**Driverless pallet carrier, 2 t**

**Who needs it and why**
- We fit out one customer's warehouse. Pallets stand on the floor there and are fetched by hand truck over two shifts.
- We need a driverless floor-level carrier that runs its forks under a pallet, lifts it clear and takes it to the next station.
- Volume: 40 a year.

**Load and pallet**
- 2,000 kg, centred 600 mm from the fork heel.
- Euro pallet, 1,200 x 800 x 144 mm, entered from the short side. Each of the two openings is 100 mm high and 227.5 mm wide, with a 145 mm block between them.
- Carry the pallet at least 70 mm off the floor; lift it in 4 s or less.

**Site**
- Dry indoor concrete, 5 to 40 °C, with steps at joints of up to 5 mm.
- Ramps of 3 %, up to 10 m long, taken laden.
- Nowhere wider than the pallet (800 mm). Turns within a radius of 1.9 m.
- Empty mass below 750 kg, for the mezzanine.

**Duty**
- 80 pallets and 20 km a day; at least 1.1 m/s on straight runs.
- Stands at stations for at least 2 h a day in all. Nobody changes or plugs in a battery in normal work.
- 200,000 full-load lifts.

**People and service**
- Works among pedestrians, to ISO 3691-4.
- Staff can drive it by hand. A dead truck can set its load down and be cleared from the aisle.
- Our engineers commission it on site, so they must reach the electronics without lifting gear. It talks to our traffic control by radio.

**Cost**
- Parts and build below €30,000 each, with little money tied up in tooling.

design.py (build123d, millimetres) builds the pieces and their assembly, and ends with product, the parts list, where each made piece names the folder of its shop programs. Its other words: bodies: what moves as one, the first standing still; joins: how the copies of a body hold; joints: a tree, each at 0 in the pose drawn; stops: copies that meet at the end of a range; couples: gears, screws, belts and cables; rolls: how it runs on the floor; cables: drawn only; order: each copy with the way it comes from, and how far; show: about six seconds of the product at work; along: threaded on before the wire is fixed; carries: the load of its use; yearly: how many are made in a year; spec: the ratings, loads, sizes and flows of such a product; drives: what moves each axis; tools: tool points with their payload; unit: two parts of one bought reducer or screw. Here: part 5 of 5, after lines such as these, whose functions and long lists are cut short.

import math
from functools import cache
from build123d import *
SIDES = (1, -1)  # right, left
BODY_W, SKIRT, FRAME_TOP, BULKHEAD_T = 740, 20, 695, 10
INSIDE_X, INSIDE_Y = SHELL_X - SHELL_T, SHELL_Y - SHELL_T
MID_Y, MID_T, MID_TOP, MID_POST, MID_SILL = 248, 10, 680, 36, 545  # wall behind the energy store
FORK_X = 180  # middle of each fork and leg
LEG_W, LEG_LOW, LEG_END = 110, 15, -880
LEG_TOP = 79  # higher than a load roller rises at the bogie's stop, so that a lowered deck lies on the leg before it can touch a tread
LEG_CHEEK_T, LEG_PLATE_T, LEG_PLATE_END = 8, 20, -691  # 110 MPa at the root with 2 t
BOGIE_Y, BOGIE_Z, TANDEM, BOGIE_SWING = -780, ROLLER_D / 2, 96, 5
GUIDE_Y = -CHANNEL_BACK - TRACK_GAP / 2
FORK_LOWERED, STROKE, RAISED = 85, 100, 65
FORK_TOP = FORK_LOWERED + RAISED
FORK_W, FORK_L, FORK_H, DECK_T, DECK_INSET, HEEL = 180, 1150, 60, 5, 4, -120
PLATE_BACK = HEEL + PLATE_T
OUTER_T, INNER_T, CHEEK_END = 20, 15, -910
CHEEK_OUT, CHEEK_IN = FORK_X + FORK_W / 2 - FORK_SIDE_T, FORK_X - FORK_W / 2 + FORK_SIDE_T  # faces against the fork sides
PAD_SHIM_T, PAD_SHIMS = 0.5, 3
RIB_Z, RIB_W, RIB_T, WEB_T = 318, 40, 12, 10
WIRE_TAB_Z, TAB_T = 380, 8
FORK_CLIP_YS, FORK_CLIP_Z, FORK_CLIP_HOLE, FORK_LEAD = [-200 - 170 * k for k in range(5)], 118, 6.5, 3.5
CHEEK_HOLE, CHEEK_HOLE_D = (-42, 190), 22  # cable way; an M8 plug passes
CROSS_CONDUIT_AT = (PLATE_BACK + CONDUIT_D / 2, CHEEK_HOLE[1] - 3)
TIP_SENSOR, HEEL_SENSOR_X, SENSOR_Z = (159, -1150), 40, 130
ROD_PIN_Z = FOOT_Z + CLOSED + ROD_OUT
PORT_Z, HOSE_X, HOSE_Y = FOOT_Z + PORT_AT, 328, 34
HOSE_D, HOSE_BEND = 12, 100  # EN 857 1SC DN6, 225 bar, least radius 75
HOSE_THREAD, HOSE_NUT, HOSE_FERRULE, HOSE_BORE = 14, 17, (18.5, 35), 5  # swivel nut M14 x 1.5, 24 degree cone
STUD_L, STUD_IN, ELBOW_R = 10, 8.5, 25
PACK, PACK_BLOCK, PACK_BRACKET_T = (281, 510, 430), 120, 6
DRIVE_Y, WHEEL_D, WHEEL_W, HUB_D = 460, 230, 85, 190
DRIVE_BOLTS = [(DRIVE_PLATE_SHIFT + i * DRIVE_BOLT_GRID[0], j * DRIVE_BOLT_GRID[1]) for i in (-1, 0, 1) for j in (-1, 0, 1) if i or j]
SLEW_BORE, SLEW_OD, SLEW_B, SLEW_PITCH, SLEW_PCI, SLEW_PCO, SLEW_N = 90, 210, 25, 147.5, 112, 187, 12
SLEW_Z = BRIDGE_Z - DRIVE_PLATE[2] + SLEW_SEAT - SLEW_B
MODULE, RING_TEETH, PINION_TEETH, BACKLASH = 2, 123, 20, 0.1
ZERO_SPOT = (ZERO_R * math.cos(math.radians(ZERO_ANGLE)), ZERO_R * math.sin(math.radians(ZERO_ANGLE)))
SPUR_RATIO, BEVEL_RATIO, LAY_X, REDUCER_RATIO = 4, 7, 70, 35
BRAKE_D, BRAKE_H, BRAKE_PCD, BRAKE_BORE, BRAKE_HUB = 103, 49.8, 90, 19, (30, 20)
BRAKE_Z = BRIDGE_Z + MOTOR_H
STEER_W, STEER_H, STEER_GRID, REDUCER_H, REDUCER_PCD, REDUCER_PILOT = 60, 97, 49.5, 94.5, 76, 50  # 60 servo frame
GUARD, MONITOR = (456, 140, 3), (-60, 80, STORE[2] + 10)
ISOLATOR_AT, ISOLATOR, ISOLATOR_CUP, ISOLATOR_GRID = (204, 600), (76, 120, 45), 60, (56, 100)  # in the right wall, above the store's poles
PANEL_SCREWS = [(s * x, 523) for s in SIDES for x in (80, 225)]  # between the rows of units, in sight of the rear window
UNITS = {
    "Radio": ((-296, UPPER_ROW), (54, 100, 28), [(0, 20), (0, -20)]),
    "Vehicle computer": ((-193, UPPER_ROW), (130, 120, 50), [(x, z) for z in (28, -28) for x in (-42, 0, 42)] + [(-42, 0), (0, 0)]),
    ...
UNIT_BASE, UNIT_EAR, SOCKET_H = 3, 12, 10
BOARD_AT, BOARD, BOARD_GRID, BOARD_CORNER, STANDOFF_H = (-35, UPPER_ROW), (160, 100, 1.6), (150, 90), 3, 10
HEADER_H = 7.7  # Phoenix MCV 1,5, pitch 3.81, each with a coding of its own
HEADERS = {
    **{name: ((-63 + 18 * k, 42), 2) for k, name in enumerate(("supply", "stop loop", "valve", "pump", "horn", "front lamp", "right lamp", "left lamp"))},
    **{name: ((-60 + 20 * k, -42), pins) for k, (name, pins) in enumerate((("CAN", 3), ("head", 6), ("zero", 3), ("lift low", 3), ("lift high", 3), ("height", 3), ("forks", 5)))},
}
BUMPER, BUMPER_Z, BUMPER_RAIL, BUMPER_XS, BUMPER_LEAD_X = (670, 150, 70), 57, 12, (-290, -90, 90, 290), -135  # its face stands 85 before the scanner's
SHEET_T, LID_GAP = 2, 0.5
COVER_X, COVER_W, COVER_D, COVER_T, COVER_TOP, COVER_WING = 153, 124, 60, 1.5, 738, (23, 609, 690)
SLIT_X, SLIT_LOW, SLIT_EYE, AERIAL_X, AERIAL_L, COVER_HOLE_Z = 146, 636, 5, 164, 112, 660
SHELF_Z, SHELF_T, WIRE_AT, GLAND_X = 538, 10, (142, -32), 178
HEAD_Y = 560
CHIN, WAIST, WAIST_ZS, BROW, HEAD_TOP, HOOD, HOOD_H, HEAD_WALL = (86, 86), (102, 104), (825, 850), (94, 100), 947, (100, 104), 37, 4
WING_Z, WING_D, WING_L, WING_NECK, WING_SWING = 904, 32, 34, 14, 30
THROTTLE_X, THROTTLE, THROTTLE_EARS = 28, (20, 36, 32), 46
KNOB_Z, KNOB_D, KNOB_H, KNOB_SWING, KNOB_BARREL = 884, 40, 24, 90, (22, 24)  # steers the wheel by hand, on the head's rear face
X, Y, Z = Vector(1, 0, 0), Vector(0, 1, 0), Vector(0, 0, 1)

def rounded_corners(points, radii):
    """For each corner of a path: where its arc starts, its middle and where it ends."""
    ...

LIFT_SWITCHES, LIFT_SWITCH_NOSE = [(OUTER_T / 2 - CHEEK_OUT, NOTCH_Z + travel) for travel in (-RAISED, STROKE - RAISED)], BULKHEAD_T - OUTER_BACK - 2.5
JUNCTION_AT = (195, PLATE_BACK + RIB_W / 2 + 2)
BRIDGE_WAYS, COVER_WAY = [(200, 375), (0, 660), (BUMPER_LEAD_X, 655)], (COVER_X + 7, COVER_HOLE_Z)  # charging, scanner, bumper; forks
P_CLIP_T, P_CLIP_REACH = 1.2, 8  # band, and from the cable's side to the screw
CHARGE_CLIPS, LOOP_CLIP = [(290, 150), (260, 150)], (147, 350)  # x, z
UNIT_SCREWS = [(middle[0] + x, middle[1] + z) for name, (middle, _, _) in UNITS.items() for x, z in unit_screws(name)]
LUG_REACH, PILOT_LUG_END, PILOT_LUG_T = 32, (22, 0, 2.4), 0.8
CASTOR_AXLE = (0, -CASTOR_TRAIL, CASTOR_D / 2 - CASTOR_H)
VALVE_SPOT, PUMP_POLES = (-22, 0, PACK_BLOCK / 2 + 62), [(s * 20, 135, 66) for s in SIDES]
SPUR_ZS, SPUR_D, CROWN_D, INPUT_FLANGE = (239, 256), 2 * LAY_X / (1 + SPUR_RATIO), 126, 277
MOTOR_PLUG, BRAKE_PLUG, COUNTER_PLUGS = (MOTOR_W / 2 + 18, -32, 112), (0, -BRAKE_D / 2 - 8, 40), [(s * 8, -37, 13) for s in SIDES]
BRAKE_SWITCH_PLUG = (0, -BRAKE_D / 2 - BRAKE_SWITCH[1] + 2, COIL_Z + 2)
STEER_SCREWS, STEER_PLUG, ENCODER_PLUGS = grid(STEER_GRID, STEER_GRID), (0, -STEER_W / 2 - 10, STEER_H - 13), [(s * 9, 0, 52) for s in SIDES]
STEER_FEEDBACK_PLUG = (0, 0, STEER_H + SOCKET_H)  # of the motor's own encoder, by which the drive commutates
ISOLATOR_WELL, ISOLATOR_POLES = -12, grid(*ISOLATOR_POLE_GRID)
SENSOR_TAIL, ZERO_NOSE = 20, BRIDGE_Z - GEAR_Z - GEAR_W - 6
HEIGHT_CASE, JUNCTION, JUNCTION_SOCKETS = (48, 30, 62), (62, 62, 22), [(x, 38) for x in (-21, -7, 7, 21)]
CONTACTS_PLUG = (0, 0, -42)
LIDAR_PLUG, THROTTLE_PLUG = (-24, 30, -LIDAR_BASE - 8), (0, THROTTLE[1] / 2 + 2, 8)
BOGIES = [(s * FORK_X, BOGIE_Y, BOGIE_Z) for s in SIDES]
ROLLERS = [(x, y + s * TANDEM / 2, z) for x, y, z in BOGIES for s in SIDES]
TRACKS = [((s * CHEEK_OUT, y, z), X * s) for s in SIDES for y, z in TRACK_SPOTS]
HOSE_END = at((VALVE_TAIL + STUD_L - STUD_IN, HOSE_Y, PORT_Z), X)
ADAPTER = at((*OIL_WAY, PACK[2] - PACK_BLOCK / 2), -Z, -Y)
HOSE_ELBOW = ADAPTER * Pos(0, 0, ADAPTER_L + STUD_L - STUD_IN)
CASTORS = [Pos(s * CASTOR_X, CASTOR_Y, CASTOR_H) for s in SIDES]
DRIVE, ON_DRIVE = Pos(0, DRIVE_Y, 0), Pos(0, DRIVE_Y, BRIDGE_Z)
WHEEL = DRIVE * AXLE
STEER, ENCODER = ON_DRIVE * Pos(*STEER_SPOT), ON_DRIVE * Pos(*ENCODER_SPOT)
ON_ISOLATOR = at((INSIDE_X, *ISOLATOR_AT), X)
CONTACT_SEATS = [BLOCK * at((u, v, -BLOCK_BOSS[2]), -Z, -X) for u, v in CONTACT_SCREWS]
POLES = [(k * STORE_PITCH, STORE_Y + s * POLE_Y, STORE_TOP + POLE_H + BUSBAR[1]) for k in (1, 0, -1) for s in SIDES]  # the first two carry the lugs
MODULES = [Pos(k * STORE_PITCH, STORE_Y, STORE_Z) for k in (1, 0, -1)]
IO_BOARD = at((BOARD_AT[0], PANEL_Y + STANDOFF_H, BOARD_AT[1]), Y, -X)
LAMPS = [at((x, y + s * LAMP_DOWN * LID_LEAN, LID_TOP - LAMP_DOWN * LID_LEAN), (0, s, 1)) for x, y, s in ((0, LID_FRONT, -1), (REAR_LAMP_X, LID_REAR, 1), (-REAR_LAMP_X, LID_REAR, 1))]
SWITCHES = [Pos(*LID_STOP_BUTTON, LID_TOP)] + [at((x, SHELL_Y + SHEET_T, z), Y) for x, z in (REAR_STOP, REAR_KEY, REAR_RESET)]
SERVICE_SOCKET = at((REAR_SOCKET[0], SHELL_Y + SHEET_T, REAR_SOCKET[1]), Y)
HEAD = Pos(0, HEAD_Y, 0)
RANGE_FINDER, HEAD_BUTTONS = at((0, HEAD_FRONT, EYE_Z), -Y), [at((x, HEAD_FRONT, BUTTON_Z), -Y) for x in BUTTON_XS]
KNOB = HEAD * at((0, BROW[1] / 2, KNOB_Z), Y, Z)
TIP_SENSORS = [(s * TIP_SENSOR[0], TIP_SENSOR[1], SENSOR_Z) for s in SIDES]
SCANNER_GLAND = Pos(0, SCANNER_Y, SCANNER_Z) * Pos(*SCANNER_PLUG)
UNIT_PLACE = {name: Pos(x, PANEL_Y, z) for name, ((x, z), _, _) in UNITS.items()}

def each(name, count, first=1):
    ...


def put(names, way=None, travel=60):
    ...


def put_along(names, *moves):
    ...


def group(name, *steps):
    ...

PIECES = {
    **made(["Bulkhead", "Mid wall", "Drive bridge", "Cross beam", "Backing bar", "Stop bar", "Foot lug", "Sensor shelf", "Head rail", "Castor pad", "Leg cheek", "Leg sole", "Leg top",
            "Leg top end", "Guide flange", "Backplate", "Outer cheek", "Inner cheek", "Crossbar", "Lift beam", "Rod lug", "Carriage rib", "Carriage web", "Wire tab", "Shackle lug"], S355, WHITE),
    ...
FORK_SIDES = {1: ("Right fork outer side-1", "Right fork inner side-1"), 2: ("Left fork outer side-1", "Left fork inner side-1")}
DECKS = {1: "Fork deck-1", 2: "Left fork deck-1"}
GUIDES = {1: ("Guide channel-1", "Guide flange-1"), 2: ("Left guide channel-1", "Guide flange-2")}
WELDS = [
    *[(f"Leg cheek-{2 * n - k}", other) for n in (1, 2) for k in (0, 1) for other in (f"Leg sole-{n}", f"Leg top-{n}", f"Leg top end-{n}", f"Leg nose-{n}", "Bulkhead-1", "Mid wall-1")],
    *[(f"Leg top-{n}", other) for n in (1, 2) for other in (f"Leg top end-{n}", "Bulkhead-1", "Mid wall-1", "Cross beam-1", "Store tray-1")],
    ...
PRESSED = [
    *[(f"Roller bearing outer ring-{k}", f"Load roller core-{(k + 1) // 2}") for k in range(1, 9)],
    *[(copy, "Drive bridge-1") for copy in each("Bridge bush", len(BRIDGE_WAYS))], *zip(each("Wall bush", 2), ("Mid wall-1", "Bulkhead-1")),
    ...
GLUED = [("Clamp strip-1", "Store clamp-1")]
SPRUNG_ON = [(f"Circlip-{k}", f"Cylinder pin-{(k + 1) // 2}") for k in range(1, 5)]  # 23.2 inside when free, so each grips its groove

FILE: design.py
CARRIAGE = [
    *[f"{name}-1" for name in ("Backplate", "Crossbar", "Lift beam", "Cross conduit", "Wire tab", "Wire end", "Heel photocell", "Junction box", "Cylinder rod")], *FORK_SIDES[1], *FORK_SIDES[2], *DECKS.values(),
    *[copy for name in ("Outer cheek", "Inner cheek", "Carriage web", "Cheek bush", "Rod lug", "Tip plate", "Tip photocell", "Junction screw") for copy in each(name, 2)],
    *each("Carriage rib", 4), *each("Roller pin", 4), *each("Track roller inner ring", 4), *each("Thrust pad", 4), *each("Fork clip", 2 * len(FORK_CLIP_YS)), "Cylinder pin-2", *each("Circlip", 2, 3),
    *each("Fillet ring", 4), *each("Pad shim", 4 * PAD_SHIMS), *each("Pad screw", 4),
]
GEARBOX_PARTS = ["Gearbox housing-1", "Gearbox input-1", "Gearbox layshaft-1", "Gearbox output-1", "Gearbox seal-1", *each("Gearbox taper bearing", 2)]
BODIES = {
    "chassis": ["Bulkhead-1"],
    "carriage": CARRIAGE,
    "turret": ["Slewing inner ring-1", "Ring gear-1", "Zero target-1", "Gearbox housing-1", "Gearbox seal-1", *each("Gearbox taper bearing", 2),
               *each("Gear screw", SLEW_N), *each("Gearbox screw", 6)],
    "drive wheel": ["Gearbox output-1", "Wheel hub-1", "Drive tyre-1", *each("Hub screw", 6)],
    "layshaft": ["Gearbox layshaft-1"],
    "traction rotor": ["Gearbox input-1", "Coupling spider-1", "Coupling hub-1", "Coupling set screw-1", "Traction rotor-1", "Brake disc-1", "Traction encoder ring-1", "Ring set screw-1"],
    "steering pinion": ["Reducer carrier-1", "Steering pinion-1", "Pinion washer-1", "Pinion screw-1"],
    "steering rotor": ["Reducer sun-1", "Steering rotor-1"],
    "encoder pinion": ["Steering encoder shaft-1", "Encoder pinion-1", "Pinion washer-2", "Pinion screw-2"],
    "thumb wings": ["Throttle rotor-1", "Wing shaft-1", *each("Thumb wing", 2), *each("Wing insert", 2), *each("Wing set screw", 2)],
    "steering knob": ["Steering knob-1"],
    **{f"bogie {n}": [f"Bogie pin-{n}", *[copy for name, count in (("Bogie link", 2), ("Roller axle", 2), ("Middle spacer", 2), ("Side spacer", 4), ("Roller bearing inner ring", 4), ("Keeper screw", 6))
                                          for copy in each(name, count, count * (n - 1) + 1)]] for n in (1, 2)},
    **{f"track roller {n}": [f"Track roller outer ring-{n}"] for n in range(1, 5)},
    **{f"load roller {n}": [f"Load roller core-{n}", f"Load roller tread-{n}", *each("Roller bearing outer ring", 2, 2 * n - 1)] for n in range(1, 5)},
    **{f"castor {n}": [f"Castor fork-{n}"] for n in (1, 2)},
    **{f"castor wheel {n}": [f"Castor wheel-{n}"] for n in (1, 2)},
}


def hinge(name, on, point, axis, moves=None, **more):
    return {"name": name, "type": "hinge", "on": on, "moves": moves or name, "at": list(point), "axis": list(axis), **more}


JOINTS = [
    {"name": "lift", "type": "slide", "on": "chassis", "moves": "carriage", "at": [0, GUIDE_Y, ROD_PIN_Z], "axis": [0, 0, 1], "range": [-RAISED, STROKE - RAISED]},
    hinge("steering", "chassis", (0, DRIVE_Y, SLEW_Z), Z, "turret", range=[-180, 180]),
    hinge("traction", "turret", WHEEL.position, X, "drive wheel"),
    hinge("layshaft", "turret", (LAY_X, DRIVE_Y, SPUR_ZS[0]), Z),
    hinge("traction rotor", "turret", ON_DRIVE.position, Z),  # it runs in the fixed motor, on the turret's axis; its angle is counted from the turret
    hinge("steering pinion", "chassis", STEER.position, Z),
    hinge("steering rotor", "chassis", STEER.position, Z),
    hinge("encoder pinion", "chassis", ENCODER.position, Z),
    # the sensor's own spring brings the wings back to the middle; they keep no setting
    hinge("thumb wings", "chassis", (0, HEAD_Y, WING_Z), X, range=[-WING_SWING, WING_SWING], holds_by=["Throttle sensor-1", "Throttle rotor-1"]),
    hinge("steering knob", "chassis", KNOB.position, Y, range=[-KNOB_SWING, KNOB_SWING], holds_by=["Steering sensor-1", "Steering knob-1"]),  # sprung to the middle likewise
    *[hinge(f"track roller {n}", "carriage", point, X) for n, (point, _) in enumerate(TRACKS, 1)],
    *[hinge(f"bogie {n}", "chassis", pivot, X, range=[-BOGIE_SWING, BOGIE_SWING], holds_by="load") for n, pivot in enumerate(BOGIES, 1)],  # they follow the floor
    *[hinge(f"load roller {n}", f"bogie {(n + 1) // 2}", centre, X) for n, centre in enumerate(ROLLERS, 1)],
    *[hinge(f"castor {n}", "chassis", castor.position, Z) for n, castor in enumerate(CASTORS, 1)],
    *[hinge(f"castor wheel {n}", f"castor {n}", castor.position + CASTOR_AXLE, X) for n, castor in enumerate(CASTORS, 1)],
]


def leg_steps(n):
    return [group(f"leg {n}", put(f"Leg sole-{n}"), put(f"Leg cheek-{2 * n - 1}", X), put(f"Leg cheek-{2 * n}", -X), put(f"Leg top-{n}", Z), put(f"Leg top end-{n}", Z),
                  put(f"Leg nose-{n}", -Y)), put(f"@leg {n}", -Z, 100)]


def fork_steps(n, s):
    return [group(f"outer cheek {n}", put(f"Outer cheek-{n}"), put(each("Roller pin", 2, 2 * n - 1), X * s)), put(f"@outer cheek {n}", -Z, 520),
            put(f"Inner cheek-{n}", -Z, 400), put([f"Carriage rib-{n}", f"Carriage rib-{n + 2}"], Y, 120),
            put(FORK_SIDES[n][0], -Z, 80), put(FORK_SIDES[n][1], -Z, 80), put(DECKS[n], -Y, 1200), put(f"Tip plate-{n}", -Z), put(f"Carriage web-{n}", Y, 70)]


def track_steps(n, way):
    return [put(f"Fillet ring-{n}", way), put([f"Track roller inner ring-{n}", f"Track roller outer ring-{n}"], way),
            *[put(copy, way, 30) for copy in (*each("Pad shim", PAD_SHIMS, PAD_SHIMS * (n - 1) + 1), f"Thrust pad-{n}", f"Pad screw-{n}")]]


def roller_steps(n):
    bearing = lambda k: [f"Roller bearing inner ring-{k}", f"Roller bearing outer ring-{k}"]
    return group(f"load roller {n}", put([f"Load roller core-{n}", f"Load roller tread-{n}"]), put(bearing(2 * n - 1), X, 30), put(f"Middle spacer-{n}", -X, 70), put(bearing(2 * n), -X, 30),
                 put(f"Roller axle-{n}", X, 100), put(f"Side spacer-{2 * n - 1}", X, 20), put(f"Side spacer-{2 * n}", -X, 20))

def bogie_steps(n, s):
    keepers = each("Keeper screw", 6, 6 * n - 5)
    on_pivot = keepers[2::3]
    return [roller_steps(2 * n - 1), roller_steps(2 * n),
            group(f"bogie {n}", put(f"Bogie link-{2 * n}"), put(f"@load roller {2 * n - 1}", X, 30), put(f"@load roller {2 * n}", X, 30), put(f"Bogie link-{2 * n - 1}", X, 30),
                  put([screw for screw in keepers if screw not in on_pivot], Z, 20)),
            put(f"Bogie bush-{2 * n - 1}", X, 20), put(f"Bogie bush-{2 * n}", -X, 20),
            {**put_along(f"@bogie {n}", -Y * 15, Z * 100), "turn": {"at": [s * FORK_X, LEG_PLATE_END, (LEG_LOW + LEG_TOP) / 2], "axis": list(X), "angle": -30}},  # tail first
            put(f"Bogie pin-{n}", X * s, 120), put(on_pivot, Z, 20)]


def lamp_steps(n):
    way = LAMPS[n - 1].z_axis.direction
    return [put([f"Lamp base-{n}", f"Lamp lens-{n}"], way, 30), put(f"Lamp nut-{n}", -way, 15)]


def switch_steps(operator, n, way):
    return [put(operator, way, 40), put(f"Switch contacts-{n}", -way, 30)]


ORDER = [
    # chassis weldment
    put("Bulkhead-1"), put(each("Backing bar", 2), Y), put("Stop bar-1", -Y), put(each("Foot lug", 2), -Y), put("Sensor shelf-1", -Y), put(each("Lid stop", 2), Z),
    *leg_steps(1), *leg_steps(2), put("Skirt bar-1", Y), put("Cross beam-1", Y, 300), put("Store tray-1", Z, 100), put("Mid wall-1", Y),
    group("bridge", put("Drive bridge-1"), put(each("Castor post", 2), -Z), put(each("Castor pad", 2), -Z)), put("@bridge", Y, 100), put("Shell-1", Y, 720), put("Head rail-1", Z),
    put(each("Shackle lug", 2), -X), put(each("Shackle lug", 2, 3), X), put(each("Shackle lug", 2, 5), Y),
    # the other weldments
    group("carriage", put("Backplate-1"), put(each("Rod lug", 2), Y, 120), *fork_steps(1, 1), *fork_steps(2, -1), put("Lift beam-1", Y), put("Crossbar-1", Z), put("Wire tab-1", X),
          put("Cross conduit-1", Y, 30), put("Cheek bush-1", -X, 25), put("Cheek bush-2", X, 25), put(each("Fork clip", 5), X, 20), put(each("Fork clip", 5, 6), -X, 20),
          *[step for n, (_, way) in enumerate(TRACKS, 1) for step in track_steps(n, way)],
          put(each("Tip photocell", 2), Y, 40), put("Heel photocell-1", Y, 30), put("Junction box-1", Z, 40), put(each("Junction screw", 2), Z, 40), put("Wire end-1", Z, 20)),
    *[group(f"guide {n}", put(GUIDES[n][0]), put(GUIDES[n][1], X * s)) for n, s in enumerate(SIDES, 1)],
    group("pedestal", put("Pedestal foot-1"), put("Pedestal-1", Z), put("Pedestal cap-1", Z), put("Head post-1", Z)),
    # cable ways and running gear
    put(each("Bridge bush", len(BRIDGE_WAYS)), -Z, 30), put(each("Wall bush", 2), Y, 20), put(each("Charge clip", 2), Y, 20), put(each("Clip screw", 2), Y, 20),
    put("Loop clip-1", -Y, 20), put("Clip screw-3", -Y, 20),
    put("Rating plate-1", -Y, 20), put(each("Rivet", 2), -Y, 20),
    *bogie_steps(1, 1), *bogie_steps(2, -1),
    group("charging block", put("Contact block-1"), put(each("Block insert", 4), -X, 30), put([*each("Contact bar", 2), "Pilot bar-1"], X, 20), put(each("Contact sleeve", 6), -X, 30),
          put([*each("Contact lug", 2), "Pilot lug-1", *each("Block washer", 3)], -X, 20), put(each("Contact screw", 6), -X, 40)),
    put("@charging block", X, 40), put(each("Block washer", 4, 4), -X, 20), put(each("Block screw", 4), -X, 30),
    put(["Bumper rail-1", "Bumper cushion-1"], Y), put(each("Bumper screw", 4), -Y, 30),
    # drive module
    group("drive module",
          put("Drive plate-1"), put(["Slewing outer ring-1", "Slewing inner ring-1"], -Z), put(each("Slewing screw", SLEW_N), -Z, 40),
          group("gear", put("Ring gear-1"), put("Zero target-1", Z, 20)), put("@gear", -Z), put(each("Gear screw", SLEW_N), -Z, 40),
          put(GEARBOX_PARTS, -Z, 80), put(each("Gearbox screw", 6), -Z, 40),
          put(["Wheel hub-1", "Drive tyre-1"], -X, 100), put(each("Hub screw", 6), -X, 40), put("Zero switch-1", Z),
          put(["Steering reducer-1", "Reducer carrier-1", "Reducer sun-1"], Z, 80), put(each("Reducer screw", 4), Z, 30),
          put("Steering pinion-1", -Z), put("Pinion washer-1", -Z, 20), put("Pinion screw-1", -Z, 20),
          put(["Steering encoder-1", "Steering encoder shaft-1"], Z, 80), put(each("Steering encoder screw", 3), Z, 30),
          put("Encoder pinion-1", -Z), put("Pinion washer-2", -Z, 20), put("Pinion screw-2", -Z, 20),
          put(["Steering motor-1", "Steering rotor-1"], Z), put(each("Steering motor screw", 4), Z, 30),
          group("traction motor", put(["Traction motor-1", "Traction rotor-1"]), put("Coupling hub-1", -Z), put("Coupling set screw-1", X, 80)),
          put("Coupling spider-1", Z), put("@traction motor", Z), put(each("Motor screw", 4), Z, 30),
          put(["Brake body-1", "Brake disc-1", "Brake lever-1", "Brake switch-1"], Z, 90), put(each("Brake screw", 3), Z, 80),
          put(["Traction encoder-1", "Traction encoder ring-1"], Z, 30), put(each("Traction encoder screw", 2), Z, 20), put("Ring set screw-1", Y, 30)),
    put_along("@drive module", -Z * 100, X * 15, -Z * 480), put(each("Drive bolt", len(DRIVE_BOLTS)), Z, 400),
    put(each("Castor shim", 2), -Z, 160), *[put([f"Castor plate-{n}", f"Castor fork-{n}", f"Castor wheel-{n}"], -Z, 160) for n in (1, 2)], put(each("Castor screw", 8), -Z, 160),
    # cylinder, carriage and guides; the power pack follows, since it stands in the driver's way to the back bolts
    put(["Cylinder barrel-1", "Cylinder rod-1"], -Y, 100), put("Cylinder pin-1", X, 70), put("Circlip-1", X, 10), put("Circlip-2", -X, 10), put("Burst valve-1", Y, 80),
    put_along("@carriage", -Y * 9, Z * 70, -Y * 130, Z * 600), put("Cylinder pin-2", X, 360), put("Circlip-3", X, 10), put("Circlip-4", -X, 10),
    put("@guide 1", X, 110), put("@guide 2", -X, 110), put(each("Guide bolt", 8), -Y, 50), put(each("Guide washer", 6), Y, 20), put(each("Guide back bolt", 6), Y, 50),
    group("power pack", put(["Pump manifold-1", "Pump motor-1", "Oil tank-1"]), put(each("Pack flange screw", 4), Y, 150), put(each("Pack flange screw", 4, 5), -Y, 110),
          put("Pack bracket-1", -X), put(each("Pack screw", 2), -X, 30)),
    put_along("@power pack", Z * 40, -Y * 75, X * 220), put(each("Bracket screw", 2), Z, 380),
    put("Port adapter-1", -Z, 70), put("Hose end-1", X, 20), put("Hose elbow-1", -Z, 20),
    # electrics
    put(each("Lift switch", 2), Y, 40), put("Height encoder-1", Z), put(each("Height encoder screw", 2), -Z, 30), put("Cable gland-1", Z, 20),
    group("scanner", put("Scanner cradle-1"), put(["Safety scanner-1", "Safety scanner optics-1"], Y), put(each("Scanner screw", 4), -Y, 20), put("Scanner gland-1", Z, 30)),
    put("@scanner", Y, 80), put(each("Cradle screw", 4), Y, 20),
    group("electronics", put("Electronics plate-1"), put([f"{name}-1" for name in UNITS], Y), put(each("Unit screw", len(UNIT_SCREWS)), Y, 20),
          put(each("Standoff", 4), Y, 20), put("IO board-1", Y, 20), put(each("Board screw", 4), Y, 20)),
    put("@electronics", Z, 360), put(each("Plate screw", len(PANEL_SCREWS)), Y, 20),
    put(["Isolator-1", "Isolator handle-1"], -X, 40), put(each("Isolator screw", 4), X, 30),
    put(each("Store module", 3), Z, 640), group("clamp", put("Store clamp-1"), put("Clamp strip-1", -Z, 20)), put("@clamp", Z, 220),
    put(each("Tie rod", 2), Z, 640), put(each("Tie nut", 2), -Z, 20), put(each("Tie nut", 2, 3), Z, 20),
    put(each("Busbar", 2), Z, 220), put(each("Store lug", 2), Z, 20), put(each("Pole screw", 6), Z, 30),
    put(each("Guard washer", 2), Z, 30), put("Store guard-1", Z, 220), put(each("Guard washer", 2, 3), Z, 30), put(each("Tie nut", 2, 5), Z, 20),
    # covers and head
    put("@pedestal", Z), put(each("Pedestal screw", 4), Z, 30), put("Rail bush-1", -Z, 30), put("Cap bush-1", Z, 90),
    group("rear lid", put("Rear lid-1"), put("Lid stiffener-3", -Z, 30), *lamp_steps(2), *lamp_steps(3)),
    put("@rear lid", Z, 220), put("Lid screw-5", X, 20), put("Lid screw-6", -X, 20), put(each("Lid screw", 2, 7), Y, 20),
    group("head", put("Head housing-1"), put(["Lift button-1", "Lower button-1", "Range finder-1"], -Y, 30), put([*each("Button nut", 2), "Range finder nut-1"], Y, 20),
          put(["Steering sensor-1", "Steering knob-1"], Y, 30), put("Barrel nut-2", -Y, 25),
          put(["Throttle sensor-1", "Throttle rotor-1"], Z, 70), put(each("Throttle screw", 2), Z, 20), put("Wing shaft-1", X, 130),
          put("Thumb wing-1", X, 40), put("Thumb wing-2", -X, 40), put(each("Wing insert", 2), -Z, 20), put(each("Wing set screw", 2), -Z, 20)),
    put("@head", Z, 90), put(each("Head screw", 2), Y, 30), put(each("Head screw", 2, 3), -Y, 30),
    put("Grab bar-1", X, 230), put("Bar collar-1", X, 120), put("Bar collar-2", -X, 120), put(each("Collar set screw", 2), Y, 10),
    put(["Navigation scanner-1", "Navigation scanner hood-1"], Z, 40), put(each("Navigation scanner screw", 2), X, 20), put(each("Navigation scanner screw", 2, 3), -X, 20),
    group("bright cover", put("Sensor cover-1"), put("Aerial-1", Z, 20), put("Aerial nut-1", -Z, 20)), put_along("@bright cover", -Y * 18, Z * 220), put(each("Cover screw", 4), -Y, 20),
    group("lid", put("Lid-1"), put(each("Lid stiffener", 2), -Z, 30), *lamp_steps(1), *switch_steps(["Stop button-1", "Stop button head-1"], 1, Z)),
    put("@lid", Z, 330), put(["Lid screw-1", "Lid screw-3"], X, 20), put(["Lid screw-2", "Lid screw-4"], -X, 20),
    put("Side panel-1", X, 20), put(each("Panel screw", 6), X, 20), put("Side panel-2", -X, 20), put(each("Panel screw", 6, 7), -X, 20),
    group("rear panel", put("Rear panel-1"), *switch_steps(["Stop button-2", "Stop button head-2"], 2, Y),
          *switch_steps(["Key switch-1", "Key switch lock-1"], 3, Y), *switch_steps(["Reset button-1", "Reset button cap-1"], 4, Y),
          put("Service socket-1", Y, 40), put("Barrel nut-1", -Y, 35)),
    put("@rear panel", Y), put(each("Panel screw", 6, 13), Y, 20),
]


# ---------------------------------------------------------------- cables
def port(place, point, way):
    """Where a cable leaves a piece, and in which direction."""
    start = (place * Pos(*point)).position
    return start, (place * Pos(*(Vector(*point) + way))).position - start


def socket(unit, number, aside=0):
    _, (_, _, depth), sockets = UNITS[unit]
    return port(UNIT_PLACE[unit], (sockets[number][0] + aside, depth + SOCKET_H, sockets[number][1]), Y)


def header(name, aside=0):
    (u, v), _ = HEADERS[name]
    return port(IO_BOARD, (u + aside, v, BOARD[2] + HEADER_H), Z)


def run(d, start, route, end, body="chassis"):
    """The points of a cable between two ports. Each word of the route leads to the next corner: x120 to x = 120, a bare x into line with the end."""
    radius = BEND * d
    first, last = (point + way * radius for point, way in (start, end))
    corners = [start[0], first]
    for word in route.split():
        moves = {"xyz".index(move[0]): move[1:] for move in word.split(",")}
        corners.append(Vector(*[old if k not in moves else float(moves[k]) if moves[k] else aim for k, (old, aim) in enumerate(zip(corners[-1], last))]))
    corners = [a for a, b in zip(corners + [last], corners[1:] + [last, end[0]]) if (a - b).length > 0.01] + [end[0]]
    return bent([start[0]] + [b for a, b, c in zip(corners, corners[1:], corners[2:]) if (b - a).get_angle(c - b) > 0.1] + [end[0]], radius, body)


def bent(corners, radius, body="chassis"):
    """The points of a line that takes each corner in an arc."""
    ways = [(b - a).normalized() for a, b in zip(corners, corners[1:])]
    points = [(corners[0], ways[0])]
    for (enter, middle, leave), before, after in zip(rounded_corners(corners, [radius] * len(corners)), ways, ways[1:]):
        points += [(enter, before), (middle, (before + after).normalized()), (leave, after)]
    points.append((corners[-1], ways[-1]))
    return [waypoint(body, point, way) for (point, way), following in zip(points, points[1:] + [None]) if following is None or (following[0] - point).length > 0.5]


def waypoint(body, point, way):
    return [body, [round(c, 2) for c in point], [round(c, 4) for c in Vector(way).normalized()]]


def lead(d, finish, *way, **more):
    return {"d": d, "finish": finish, "through": run(d, *way, **more)}


BEND = 3.3  # radius of a bend, in cable diameters
PLUS, MINUS, POWER, CONTROL, BUS, SAFE = "red plastic", "black rubber", "orange plastic", "grey plastic", "violet plastic", "yellow plastic"
STORE_PORTS = [port(Pos(*pole), (LUG_REACH, 0, 4.9), X) for pole in POLES[:2]]
ISOLATOR_PORTS = [port(ON_ISOLATOR, (u, v, -ISOLATOR[2] - SOCKET_H), -Z) for u, v in ISOLATOR_POLES]  # plus out and in, minus out and in
COUNTER_PORTS = [port(DRIVE * Pos(0, 0, BRAKE_Z + BRAKE_H), plug, -Y) for plug in COUNTER_PLUGS]
ENCODER_PORTS = [port(ENCODER, plug, Z) for plug in ENCODER_PLUGS]
KEY_PORTS = [port(SWITCHES[2] * Pos(0, s * 9, -SHEET_T), CONTACTS_PLUG, -Z) for s in SIDES]
THROTTLE_PORTS = [port(HEAD * Pos(THROTTLE_X + s * 2, 0, WING_Z), THROTTLE_PLUG, Y) for s in SIDES]
CHARGE_PORTS = [port(lug, (LUG_REACH, 0, 4.9), X) for lug in CONTACT_SEATS[:2]]
PUMP_PORTS = [port(Pos(*PACK), pole, Z) for pole in PUMP_POLES]
SWITCH_PORTS = [port(switch * Pos(0, 0, -SHEET_T), CONTACTS_PLUG, -Z) for switch in SWITCHES]
LAMP_PORTS = [port(lamp, (0, 0, -14), -Z) for lamp in LAMPS]
LIFT_SWITCH_PORTS = [port(Pos(x, BULKHEAD_T, z), (0, SENSOR_TAIL, 0), Y) for x, z in LIFT_SWITCHES]
JUNCTION_PORTS = [port(Pos(*JUNCTION_AT, RIB_Z + RIB_T), (x, y, -SOCKET_H), -Z) for x, y in JUNCTION_SOCKETS]
TIP_PORTS = [port(Pos(*spot), (0, SENSOR_TAIL, 0), Y) for spot in TIP_SENSORS]
CHARGE_RUN, LOOP_RUN = MID_Y + MID_T + P_CLIP_T + 4, -P_CLIP_T - 3  # y of the cables in their clips
FORK_RUN = CHEEK_IN + INNER_T + P_CLIP_T + FORK_LEAD / 2
HOSE_ENDS = (HOSE_END * Pos(0, 0, HOSE_NUT + HOSE_FERRULE[1])).position, (HOSE_ELBOW * Pos(ELBOW_R + HOSE_FERRULE[1], 0, HOSE_NUT + ELBOW_R)).position
HOSE_SWEEP = INSIDE_X - 11  # x at which it rounds the store's corner
HOSE_CORNERS = [(HOSE_SWEEP, HOSE_Y, PORT_Z), (HOSE_SWEEP, 165, PORT_Z), (HOSE_X, 220, PORT_Z), (HOSE_X, 305, PORT_Z), (HOSE_X, 390, HOSE_ENDS[1].Z)]
GLAND_PORT = port(Pos(GLAND_X, WIRE_AT[1], SHELF_Z + SHELF_T), (0, 0, 24), Z)

# Rails
#   48 V store: three lithium iron phosphate modules in parallel, 60 Ah, 2.9 kWh, used from 90 down to 10 %: some 11 km laden, or 43 hours of waiting.
#     The truck takes no job under 30 %; at 10 % it sets its load down and keeps the rest, 5 hours, for computer and radio. Two short leads go to the isolator, whose 160 A fuse guards all beyond it
#   48 V charge: 60 A at each stop in a station, from the side contacts through the charge switch and a 125 A fuse. The switch is normally open, and its diode keeps the bars dead.
#     The station's shoes are dead too until its 12 V, 10 mA pilot finds the switch's coded resistor, through the pilot bar, the three modules' contacts in series and the minus bar.
#     So it charges with the key off too, and a hot or full module, a broken lead or a truck that moves ends the current before the bars part
#   48 V service: the rear socket, through a 32 A fuse, takes a portable charger. Its plug opens the socket's pilot contact, and the safety controller then allows no torque and leaves the brake on
#   48 V drives: from the store through a 125 A fuse and the main contactor; 38 A to traction (80 peak), 10 A to steering (22 peak) through its 20 A fuse, 45 A to the pump through its contactor
#   24 V controls: from the 240 W converter, on three 4 A outputs; its 48 V feed goes through the 10 A fuse and the key
#   24 V brake: 1.05 A straight from the safety controller, which switches and watches both poles; with a varistor and no diode the brake falls in within 0.05 s
#   24 V stop loop: from the safety controller's relay, 1.3 A; it feeds the board's outputs for lowering valve and pump contactor
# The safety scanner calls a controlled stop (SS1): the traction drive ramps down at 0.7 m/s2, in 1.2 m from full speed, while the safety controller watches the ramp.
# Torque goes off and the brake falls in at standstill, or at once if the ramp is missed.
# Stop buttons and bumper open the main contactor, both drives' safe torque off, the brake's feed and the stop loop at once: the brake falls in and the lift holds.
# The armature's switch must follow the brake's coil at every start and stop; if the brake is held off or sticks, the safety controller allows no torque.
# That controller reads both encoders, and checks the angle against the zero switch. It switches the scanner's field by speed and steering angle,
# and stops the truck above 0.7 m/s in turns beyond 8 degrees, and above 0.3 m/s beyond 30 degrees, forks first or by hand; so a turn adds under 50 kg to a load roller.
# With the key at hand the field shrinks to the bumper's reach, the knob steers, and the truck runs only while a thumb wing is held.
# A dead truck: the pump's hand override sets the load down; the drive end is jacked onto a skate and towed by its lugs, or pushed aside while the brake's lever behind the rear panel is held up.
# Between bushes and clips the cables are tied into bundles, and those of lid and rear panel have 300 mm of slack; ties and slack are left out
CABLES = [
    # supply, 16 mm2
    lead(8, PLUS, STORE_PORTS[0], "x262 y,z", ISOLATOR_PORTS[1]),
    lead(8, MINUS, STORE_PORTS[1], "x262 z y", ISOLATOR_PORTS[3]),
    lead(8, PLUS, ISOLATOR_PORTS[0], "x z690 y z", socket("Fuse block", 2)),
    lead(8, MINUS, ISOLATOR_PORTS[2], "x240 z705 y280 x y z", socket("Fuse block", 3)),
    lead(10, POWER, socket("Fuse block", 10), "x,y425,z", port(SERVICE_SOCKET, (0, 0, -30), -Z)),  # two cores of 4 mm2
    lead(8, PLUS, CHARGE_PORTS[0], f"x{CHARGE_CLIPS[0][0]} y{CHARGE_RUN} z270 x205 y375 z x", socket("Charge switch", 1)),
    lead(8, PLUS, socket("Charge switch", 0), "z690 x z", socket("Fuse block", 1)),
    lead(8, MINUS, CHARGE_PORTS[1], f"x{CHARGE_CLIPS[1][0]} y{CHARGE_RUN} z240 x195 y375 z495 y285 x265 y x z", socket("Fuse block", 4)),
    lead(8, PLUS, socket("Fuse block", 6), "y z520 x170 z x", socket("Main contactor", 0)),
    # the charge switch: the pilot, its minus, each module's contact and CAN, the state of charge to the computer, and its alarm to the safety controller
    lead(3, CONTROL, port(CONTACT_SEATS[-1], PILOT_LUG_END, X), "x298 y272 z255 x200 y366 z x", socket("Charge switch", 7)),
    lead(4, BUS, socket("Charge switch", 8), "y395 x z", socket("Vehicle computer", 7)),
    lead(3, MINUS, socket("Fuse block", 9), "y z625 x", socket("Charge switch", 6)),
    lead(3, SAFE, socket("Charge switch", 4), "x z675 y", port(MODULES[0], MONITOR, Z)),
    lead(3, SAFE, socket("Charge switch", 3), "z675 y x", port(MODULES[1], MONITOR, Z)),
    lead(3, SAFE, socket("Charge switch", 5), "x155 y365 z675 x y", port(MODULES[2], MONITOR, Z)),
    lead(3, SAFE, socket("Charge switch", 2), "x130 z435 x", socket("Safety controller", 11)),
    # traction motor: traction drive; encoder: that drive and the safety controller; brake and its switch: safety controller
    lead(8, PLUS, socket("Main contactor", 3), "y365 z470 x z", socket("Traction drive", 6)),
    lead(8, MINUS, socket("Fuse block", 5), "y x z", socket("Traction drive", 3)),
    lead(11, POWER, socket("Traction drive", 5), "y385 z480 x25 z375 x160 z x", port(ON_DRIVE, MOTOR_PLUG, -Y)),
    lead(5, CONTROL, socket("Traction drive", 1), "y375 z x", COUNTER_PORTS[0]),
    lead(5, SAFE, socket("Safety controller", 13), "y375 z x", COUNTER_PORTS[1]),
    lead(4, SAFE, socket("Safety controller", 14), "y370 z x", port(DRIVE * Pos(0, 0, BRAKE_Z), BRAKE_PLUG, -Y)),
    lead(3, SAFE, socket("Safety controller", 17), "y385 z x", port(DRIVE * Pos(0, 0, BRAKE_Z), BRAKE_SWITCH_PLUG, -Y)),
    # steering motor: steering drive, fused off the traction drive's link; the absolute encoder goes to the drive and the safety controller, the zero switch to the board and that controller
    lead(6, POWER, socket("Traction drive", 4), "y360 x z", socket("Steering fuse", 1)),
    lead(6, POWER, socket("Steering fuse", 0), "y370 z x", socket("Steering drive", 5)),
    lead(7, POWER, socket("Steering drive", 4), "y410 x-65 z x", port(STEER * Pos(0, 0, REDUCER_H), STEER_PLUG, -Y)),
    lead(5, CONTROL, socket("Steering drive", 3), "y370 x-190 y x", ENCODER_PORTS[0]),
    lead(5, SAFE, socket("Safety controller", 16), "z370 x z", ENCODER_PORTS[1]),
    lead(3.5, CONTROL, header("zero"), "y390 z490 x y", port(ON_DRIVE, (*ZERO_SPOT, SENSOR_TAIL), Z)),
    lead(3, SAFE, socket("Safety controller", 16, -5), "y590 z400 x y", port(ON_DRIVE, (*ZERO_SPOT, SENSOR_TAIL), Z)),
    # pump motor: pump contactor; its coil, the lowering valve, both lift switches and the height encoder go to the board
    lead(8, PLUS, socket("Main contactor", 1), "y365 x", socket("Pump contactor", 1)),
    lead(8, PLUS, socket("Pump contactor", 0), "y375 x205 y z x", PUMP_PORTS[1]),
    lead(8, MINUS, socket("Fuse block", 7), "y590 x245 y x", PUMP_PORTS[0]),
    lead(4, CONTROL, header("pump"), "y355 z605 x140 z x", socket("Pump contactor", 2)),
    lead(4, CONTROL, header("valve"), "y x", port(Pos(*PACK), VALVE_SPOT, Z)),
    lead(3.5, CONTROL, header("lift low"), "y300 z600 x-75 z675 y50 z x", LIFT_SWITCH_PORTS[0]),
    lead(3.5, CONTROL, header("lift high"), "y300 z595 x-120 y270 z675 x-80 y50 z x", LIFT_SWITCH_PORTS[1]),
    lead(4, CONTROL, header("height"), "y305 z720 y240 x170 z660 y-5 z x y", port(Pos(*WIRE_AT, SHELF_Z + SHELF_T), (0, 0, HEIGHT_CASE[2] + SOCKET_H), Z)),
    # key, converter and 24 V, two cores each
    lead(5, CONTROL, socket("Fuse block", 8), "y360 z x", KEY_PORTS[0]),
    lead(6, POWER, socket("Fuse block", 0), "z680 x z", socket("Converter", 0)),
    lead(5, CONTROL, socket("Converter", 1), "x35 z670 y365 z x", socket("Vehicle computer", 2)),
    lead(5, CONTROL, socket("Converter", 2), "x z", header("supply")),
    lead(5, CONTROL, socket("Converter", 3), "y350 x z", socket("Safety controller", 3)),
    lead(3.5, CONTROL, header("horn"), "y z x", socket("Horn", 0)),
    lead(4, CONTROL, header("front lamp"), "y305 z680 y x", LAMP_PORTS[0]),
    lead(3.5, CONTROL, header("right lamp"), "y625 z685 x y", LAMP_PORTS[1]),
    lead(3.5, CONTROL, header("left lamp"), "x-125 y x", LAMP_PORTS[2]),
    # stop circuit, mode and hold-to-run, two channels each
    lead(4, SAFE, socket("Safety controller", 15), "y z", KEY_PORTS[1]),
    lead(3, SAFE, socket("Safety controller", 12), "y571 x-12 z y601 x", THROTTLE_PORTS[0]),
    lead(5, SAFE, socket("Safety controller", 1), "y x", SWITCH_PORTS[0]),
    lead(5, SAFE, socket("Safety controller", 0), "y480 x z", SWITCH_PORTS[1]),
    lead(4, SAFE, socket("Safety controller", 4), "y480 x-110 z x", SWITCH_PORTS[3]),
    lead(6, SAFE, socket("Safety controller", 9), "y x", port(SCANNER_GLAND, (0, 0, 24), Z)),
    lead(4, SAFE, socket("Safety controller", 8), "y665 z365 x z", port(Pos(BUMPER_LEAD_X, INSIDE_Y, BUMPER_Z), (0, -2, 0), -Y)),
    lead(4, SAFE, socket("Safety controller", 6), "x-210 y380 x-180 y350 x", socket("Main contactor", 2)),
    lead(5, SAFE, socket("Safety controller", 5), "y350 x-220 z580 x y315 z", header("stop loop")),
    lead(4, SAFE, socket("Safety controller", 10), "y360 z x", socket("Steering drive", 1)),
    lead(4, SAFE, socket("Safety controller", 7), "x z", socket("Traction drive", 2)),
    # CAN and Ethernet; radio, navigation scanner and range finder take their 24 V from the computer
    lead(5, BUS, socket("Vehicle computer", 4), "z x", socket("Steering drive", 0)),
    lead(5, BUS, socket("Steering drive", 2), "y z510 x z", socket("Traction drive", 0)),
    lead(5, BUS, socket("Vehicle computer", 5), "z610 x z", header("CAN")),
    lead(5, BUS, socket("Vehicle computer", 3), "x-200 z y375 x", socket("Safety controller", 2)),
    lead(5, BUS, socket("Vehicle computer", 6), "y345 z550 x z", socket("Radio", 1)),
    lead(3, MINUS, socket("Radio", 0), "z680 y255 z660 x y", port(Pos(AERIAL_X, -COVER_D / 2, COVER_TOP), (0, 0, -10), -Z)),
    lead(5, BUS, socket("Vehicle computer", 0), "y547.5 z675 x-5 z865 x30 y x", port(HEAD * Pos(0, 0, HEAD_TOP), LIDAR_PLUG, -Z)),
    lead(4, BUS, socket("Vehicle computer", 1), "y575 z675 x-5 z865 x-35 y547.5 z x", port(RANGE_FINDER, (0, 0, -24), -Z)),
    # thumb wings, steering knob and the two buttons of the head: board
    lead(3, CONTROL, header("head"), "y425 z590 y575 z y595 x", THROTTLE_PORTS[1]),
    lead(3, CONTROL, header("head", -10), "y360 x40 y577 x z860 y555 z", port(KNOB, (0, 0, -KNOB_BARREL[1]), -Z)),
    lead(3, CONTROL, header("head", -5), "y430 x35 y572.5 x z790 y540 z", port(HEAD_BUTTONS[0], (0, 0, -14), -Z)),
    lead(3, CONTROL, header("head", 5), "y425 z585 y572.5 z830 y540 z x", port(HEAD_BUTTONS[1], (0, 0, -14), -Z)),
    lead(FORK_LEAD, MINUS, JUNCTION_PORTS[2], f"z165 x{FORK_RUN} z{FORK_CLIP_Z} y-930 x,y-1080,z", TIP_PORTS[0], body="carriage"),
    lead(FORK_LEAD, MINUS, JUNCTION_PORTS[1], f"z{CROSS_CONDUIT_AT[1]} x155 x130,y{CHEEK_HOLE[0]} x70 y{CROSS_CONDUIT_AT[0]} x-70 y{CHEEK_HOLE[0]} x-150 z160 x-{FORK_RUN} z{FORK_CLIP_Z} y-930 x,y-1080,z",
         TIP_PORTS[1], body="carriage"),
    lead(3.5, MINUS, JUNCTION_PORTS[0], f"z{CHEEK_HOLE[1] + 3} x155 x130,y{CHEEK_HOLE[0]} x65 z x", port(Pos(HEEL_SENSOR_X, PLATE_BACK, SENSOR_Z), (0, SENSOR_TAIL, 0), Y), body="carriage"),
    {"d": 6, "finish": MINUS, "through": run(6, header("forks"), "y310 z700 y20 x155 z660 y z700 x115 z660 x", GLAND_PORT) + [
        waypoint("chassis", (GLAND_X, WIRE_AT[1], SHELF_Z - 1), -Z), waypoint("chassis", (156, -22, 478), (-0.4, 0.2, -1)),
        waypoint("chassis", (LOOP_CLIP[0], LOOP_RUN, 400), -Z), waypoint("chassis", (LOOP_CLIP[0], LOOP_RUN, LOOP_CLIP[1] - 20), -Z),
        waypoint("carriage", (186, -20, 230), (1, -0.45, 0)), waypoint("carriage", JUNCTION_PORTS[3][0], Z)]},
    # the height encoder's wire, of which its sprung drum pays out 85 to 185 over the stroke, and the oil hose between its crimped ends
    {"d": 1.5, "finish": "blackened steel", "through": [waypoint("chassis", (*WIRE_AT, SHELF_Z - 26), -Z), waypoint("carriage", (*WIRE_AT, WIRE_TAB_Z + 12), -Z)]},
    {"d": HOSE_D, "finish": MINUS, "through": bent([HOSE_ENDS[0], *map(Vector, HOSE_CORNERS), HOSE_ENDS[1]], HOSE_BEND)},
    # the service socket's pilot contact, two cores: safety controller
    lead(3, SAFE, socket("Safety controller", 15, 5), "y z x", port(SERVICE_SOCKET, (-7, 0, -30), -Z)),
    # the steering motor's own encoder: steering drive
    lead(5, CONTROL, socket("Steering drive", 6), "y400 z560 x,y", port(STEER * Pos(0, 0, REDUCER_H), STEER_FEEDBACK_PLUG, Z)),
]

PAYLOAD, LOAD_CENTRE = 2000, 600  # kg, mm from the heel

product = {
    "name": "Automated pallet carrier, 2 t",
    "yearly": 40,
    "pieces": PIECES,
    "bodies": BODIES,
    "joins": [[a, b, "weld"] for a, b in WELDS] + [[a, b, "press"] for a, b in PRESSED] + [[a, b, "glue"] for a, b in GLUED] + [[a, b, "clamp"] for a, b in SPRUNG_ON],
    "joints": JOINTS,
    "stops": [
        {"joint": "lift", "at": -RAISED, "between": ["Backplate-1", "Leg top-1"]},
        {"joint": "lift", "at": STROKE - RAISED, "between": ["Outer cheek-1", "Stop bar-1"]},
        *[{"joint": "thumb wings", "at": s * WING_SWING, "between": ["Throttle rotor-1", "Throttle sensor-1"]} for s in SIDES],
        *[{"joint": "steering knob", "at": s * KNOB_SWING, "between": ["Steering knob-1", "Steering sensor-1"]} for s in SIDES],
        *[{"joint": f"bogie {n}", "at": s * BOGIE_SWING, "between": [f"Bogie link-{2 * n}", f"Leg {plate}-{n}"]} for n in (1, 2) for s, plate in zip(SIDES, ("top end", "sole"))],
    ],
    "couples": [
        {"follows": "layshaft", "drive": "traction", "ratio": -BEVEL_RATIO, "between": ["Gearbox layshaft-1", "Gearbox output-1"], "unit": True},
        {"follows": "traction rotor", "drive": "layshaft", "ratio": -SPUR_RATIO, "between": ["Gearbox input-1", "Gearbox layshaft-1"], "unit": True},
        {"follows": "steering pinion", "drive": "steering", "ratio": -RING_TEETH / PINION_TEETH, "between": ["Steering pinion-1", "Ring gear-1"]},
        {"follows": "encoder pinion", "drive": "steering", "ratio": -RING_TEETH / PINION_TEETH, "between": ["Encoder pinion-1", "Ring gear-1"]},
        {"follows": "steering rotor", "drive": "steering pinion", "ratio": REDUCER_RATIO, "between": ["Reducer sun-1", "Reducer carrier-1"], "unit": True},
    ],
    "drives": [  # speeds at 48 V
        # 120 and 125 bar on the 50 bore x 0.95, 4.7 l/min. 2 t takes 111 bar, and the relief valve leaves a pallet of over 2.26 t on the floor
        {"joint": "lift", "by": ["Cylinder barrel-1", "Cylinder rod-1"], "rated": 22400, "peak": 23300, "speed": 40},
        {"joint": "steering", "by": ["Steering motor-1", "Steering rotor-1"], "rated": 230, "peak": 460, "speed": 84},  # 1.27 N m x 215.25 x 0.85; the drive limits the peak to twice that
        {"joint": "traction", "by": ["Traction motor-1", "Traction rotor-1"], "rated": 125, "peak": 250, "speed": 643, "brake": True, "with": "steering"},  # 5 N m x 28 x 0.9; for ramps of 3 % laden
    ],
    # The load lies on both forks; the tool point is midway between them
    "tools": [{"on": "Fork deck-1", "at": [0, HEEL - LOAD_CENTRE, FORK_TOP], "payload_kg": PAYLOAD}],
    "carries": [{"on": list(DECKS.values()), "newtons": round(PAYLOAD * 9.81)}],
    "rolls": {
        "along": [0, 1, 0],
        "wheels": [["traction", "Drive tyre-1"], *[[f"load roller {n}", f"Load roller tread-{n}"] for n in range(1, 5)], *[[f"castor wheel {n}", f"Castor wheel-{n}"] for n in (1, 2)]],
        "driven_by": "traction",
    },
    "cables": CABLES,
    "order": ORDER,
    "show": [
        {"move": {"lift": -RAISED}, "seconds": 0.8},
        {"move": {"traction": 400}, "seconds": 1.4},
        {"move": {"lift": STROKE - RAISED}, "seconds": 1.4},
        {"move": {"traction": 0}, "seconds": 1.4},
        {"move": {"steering": 90}, "seconds": 0.8},
        {"move": {"steering": 0, "lift": 0}, "seconds": 0.8},
    ],
    "spec": {
        "grams": 650000,
        "volts": 48,
        # the oil's way from the pump's port into the hose
        "flows": [{"of": "oil", "bar": 160, "in": list((ADAPTER * Pos(0, 0, -10)).position), "out": list(HOSE_ENDS[1] + Y * 2), "bore": HOSE_BORE - 1}],
    },
}
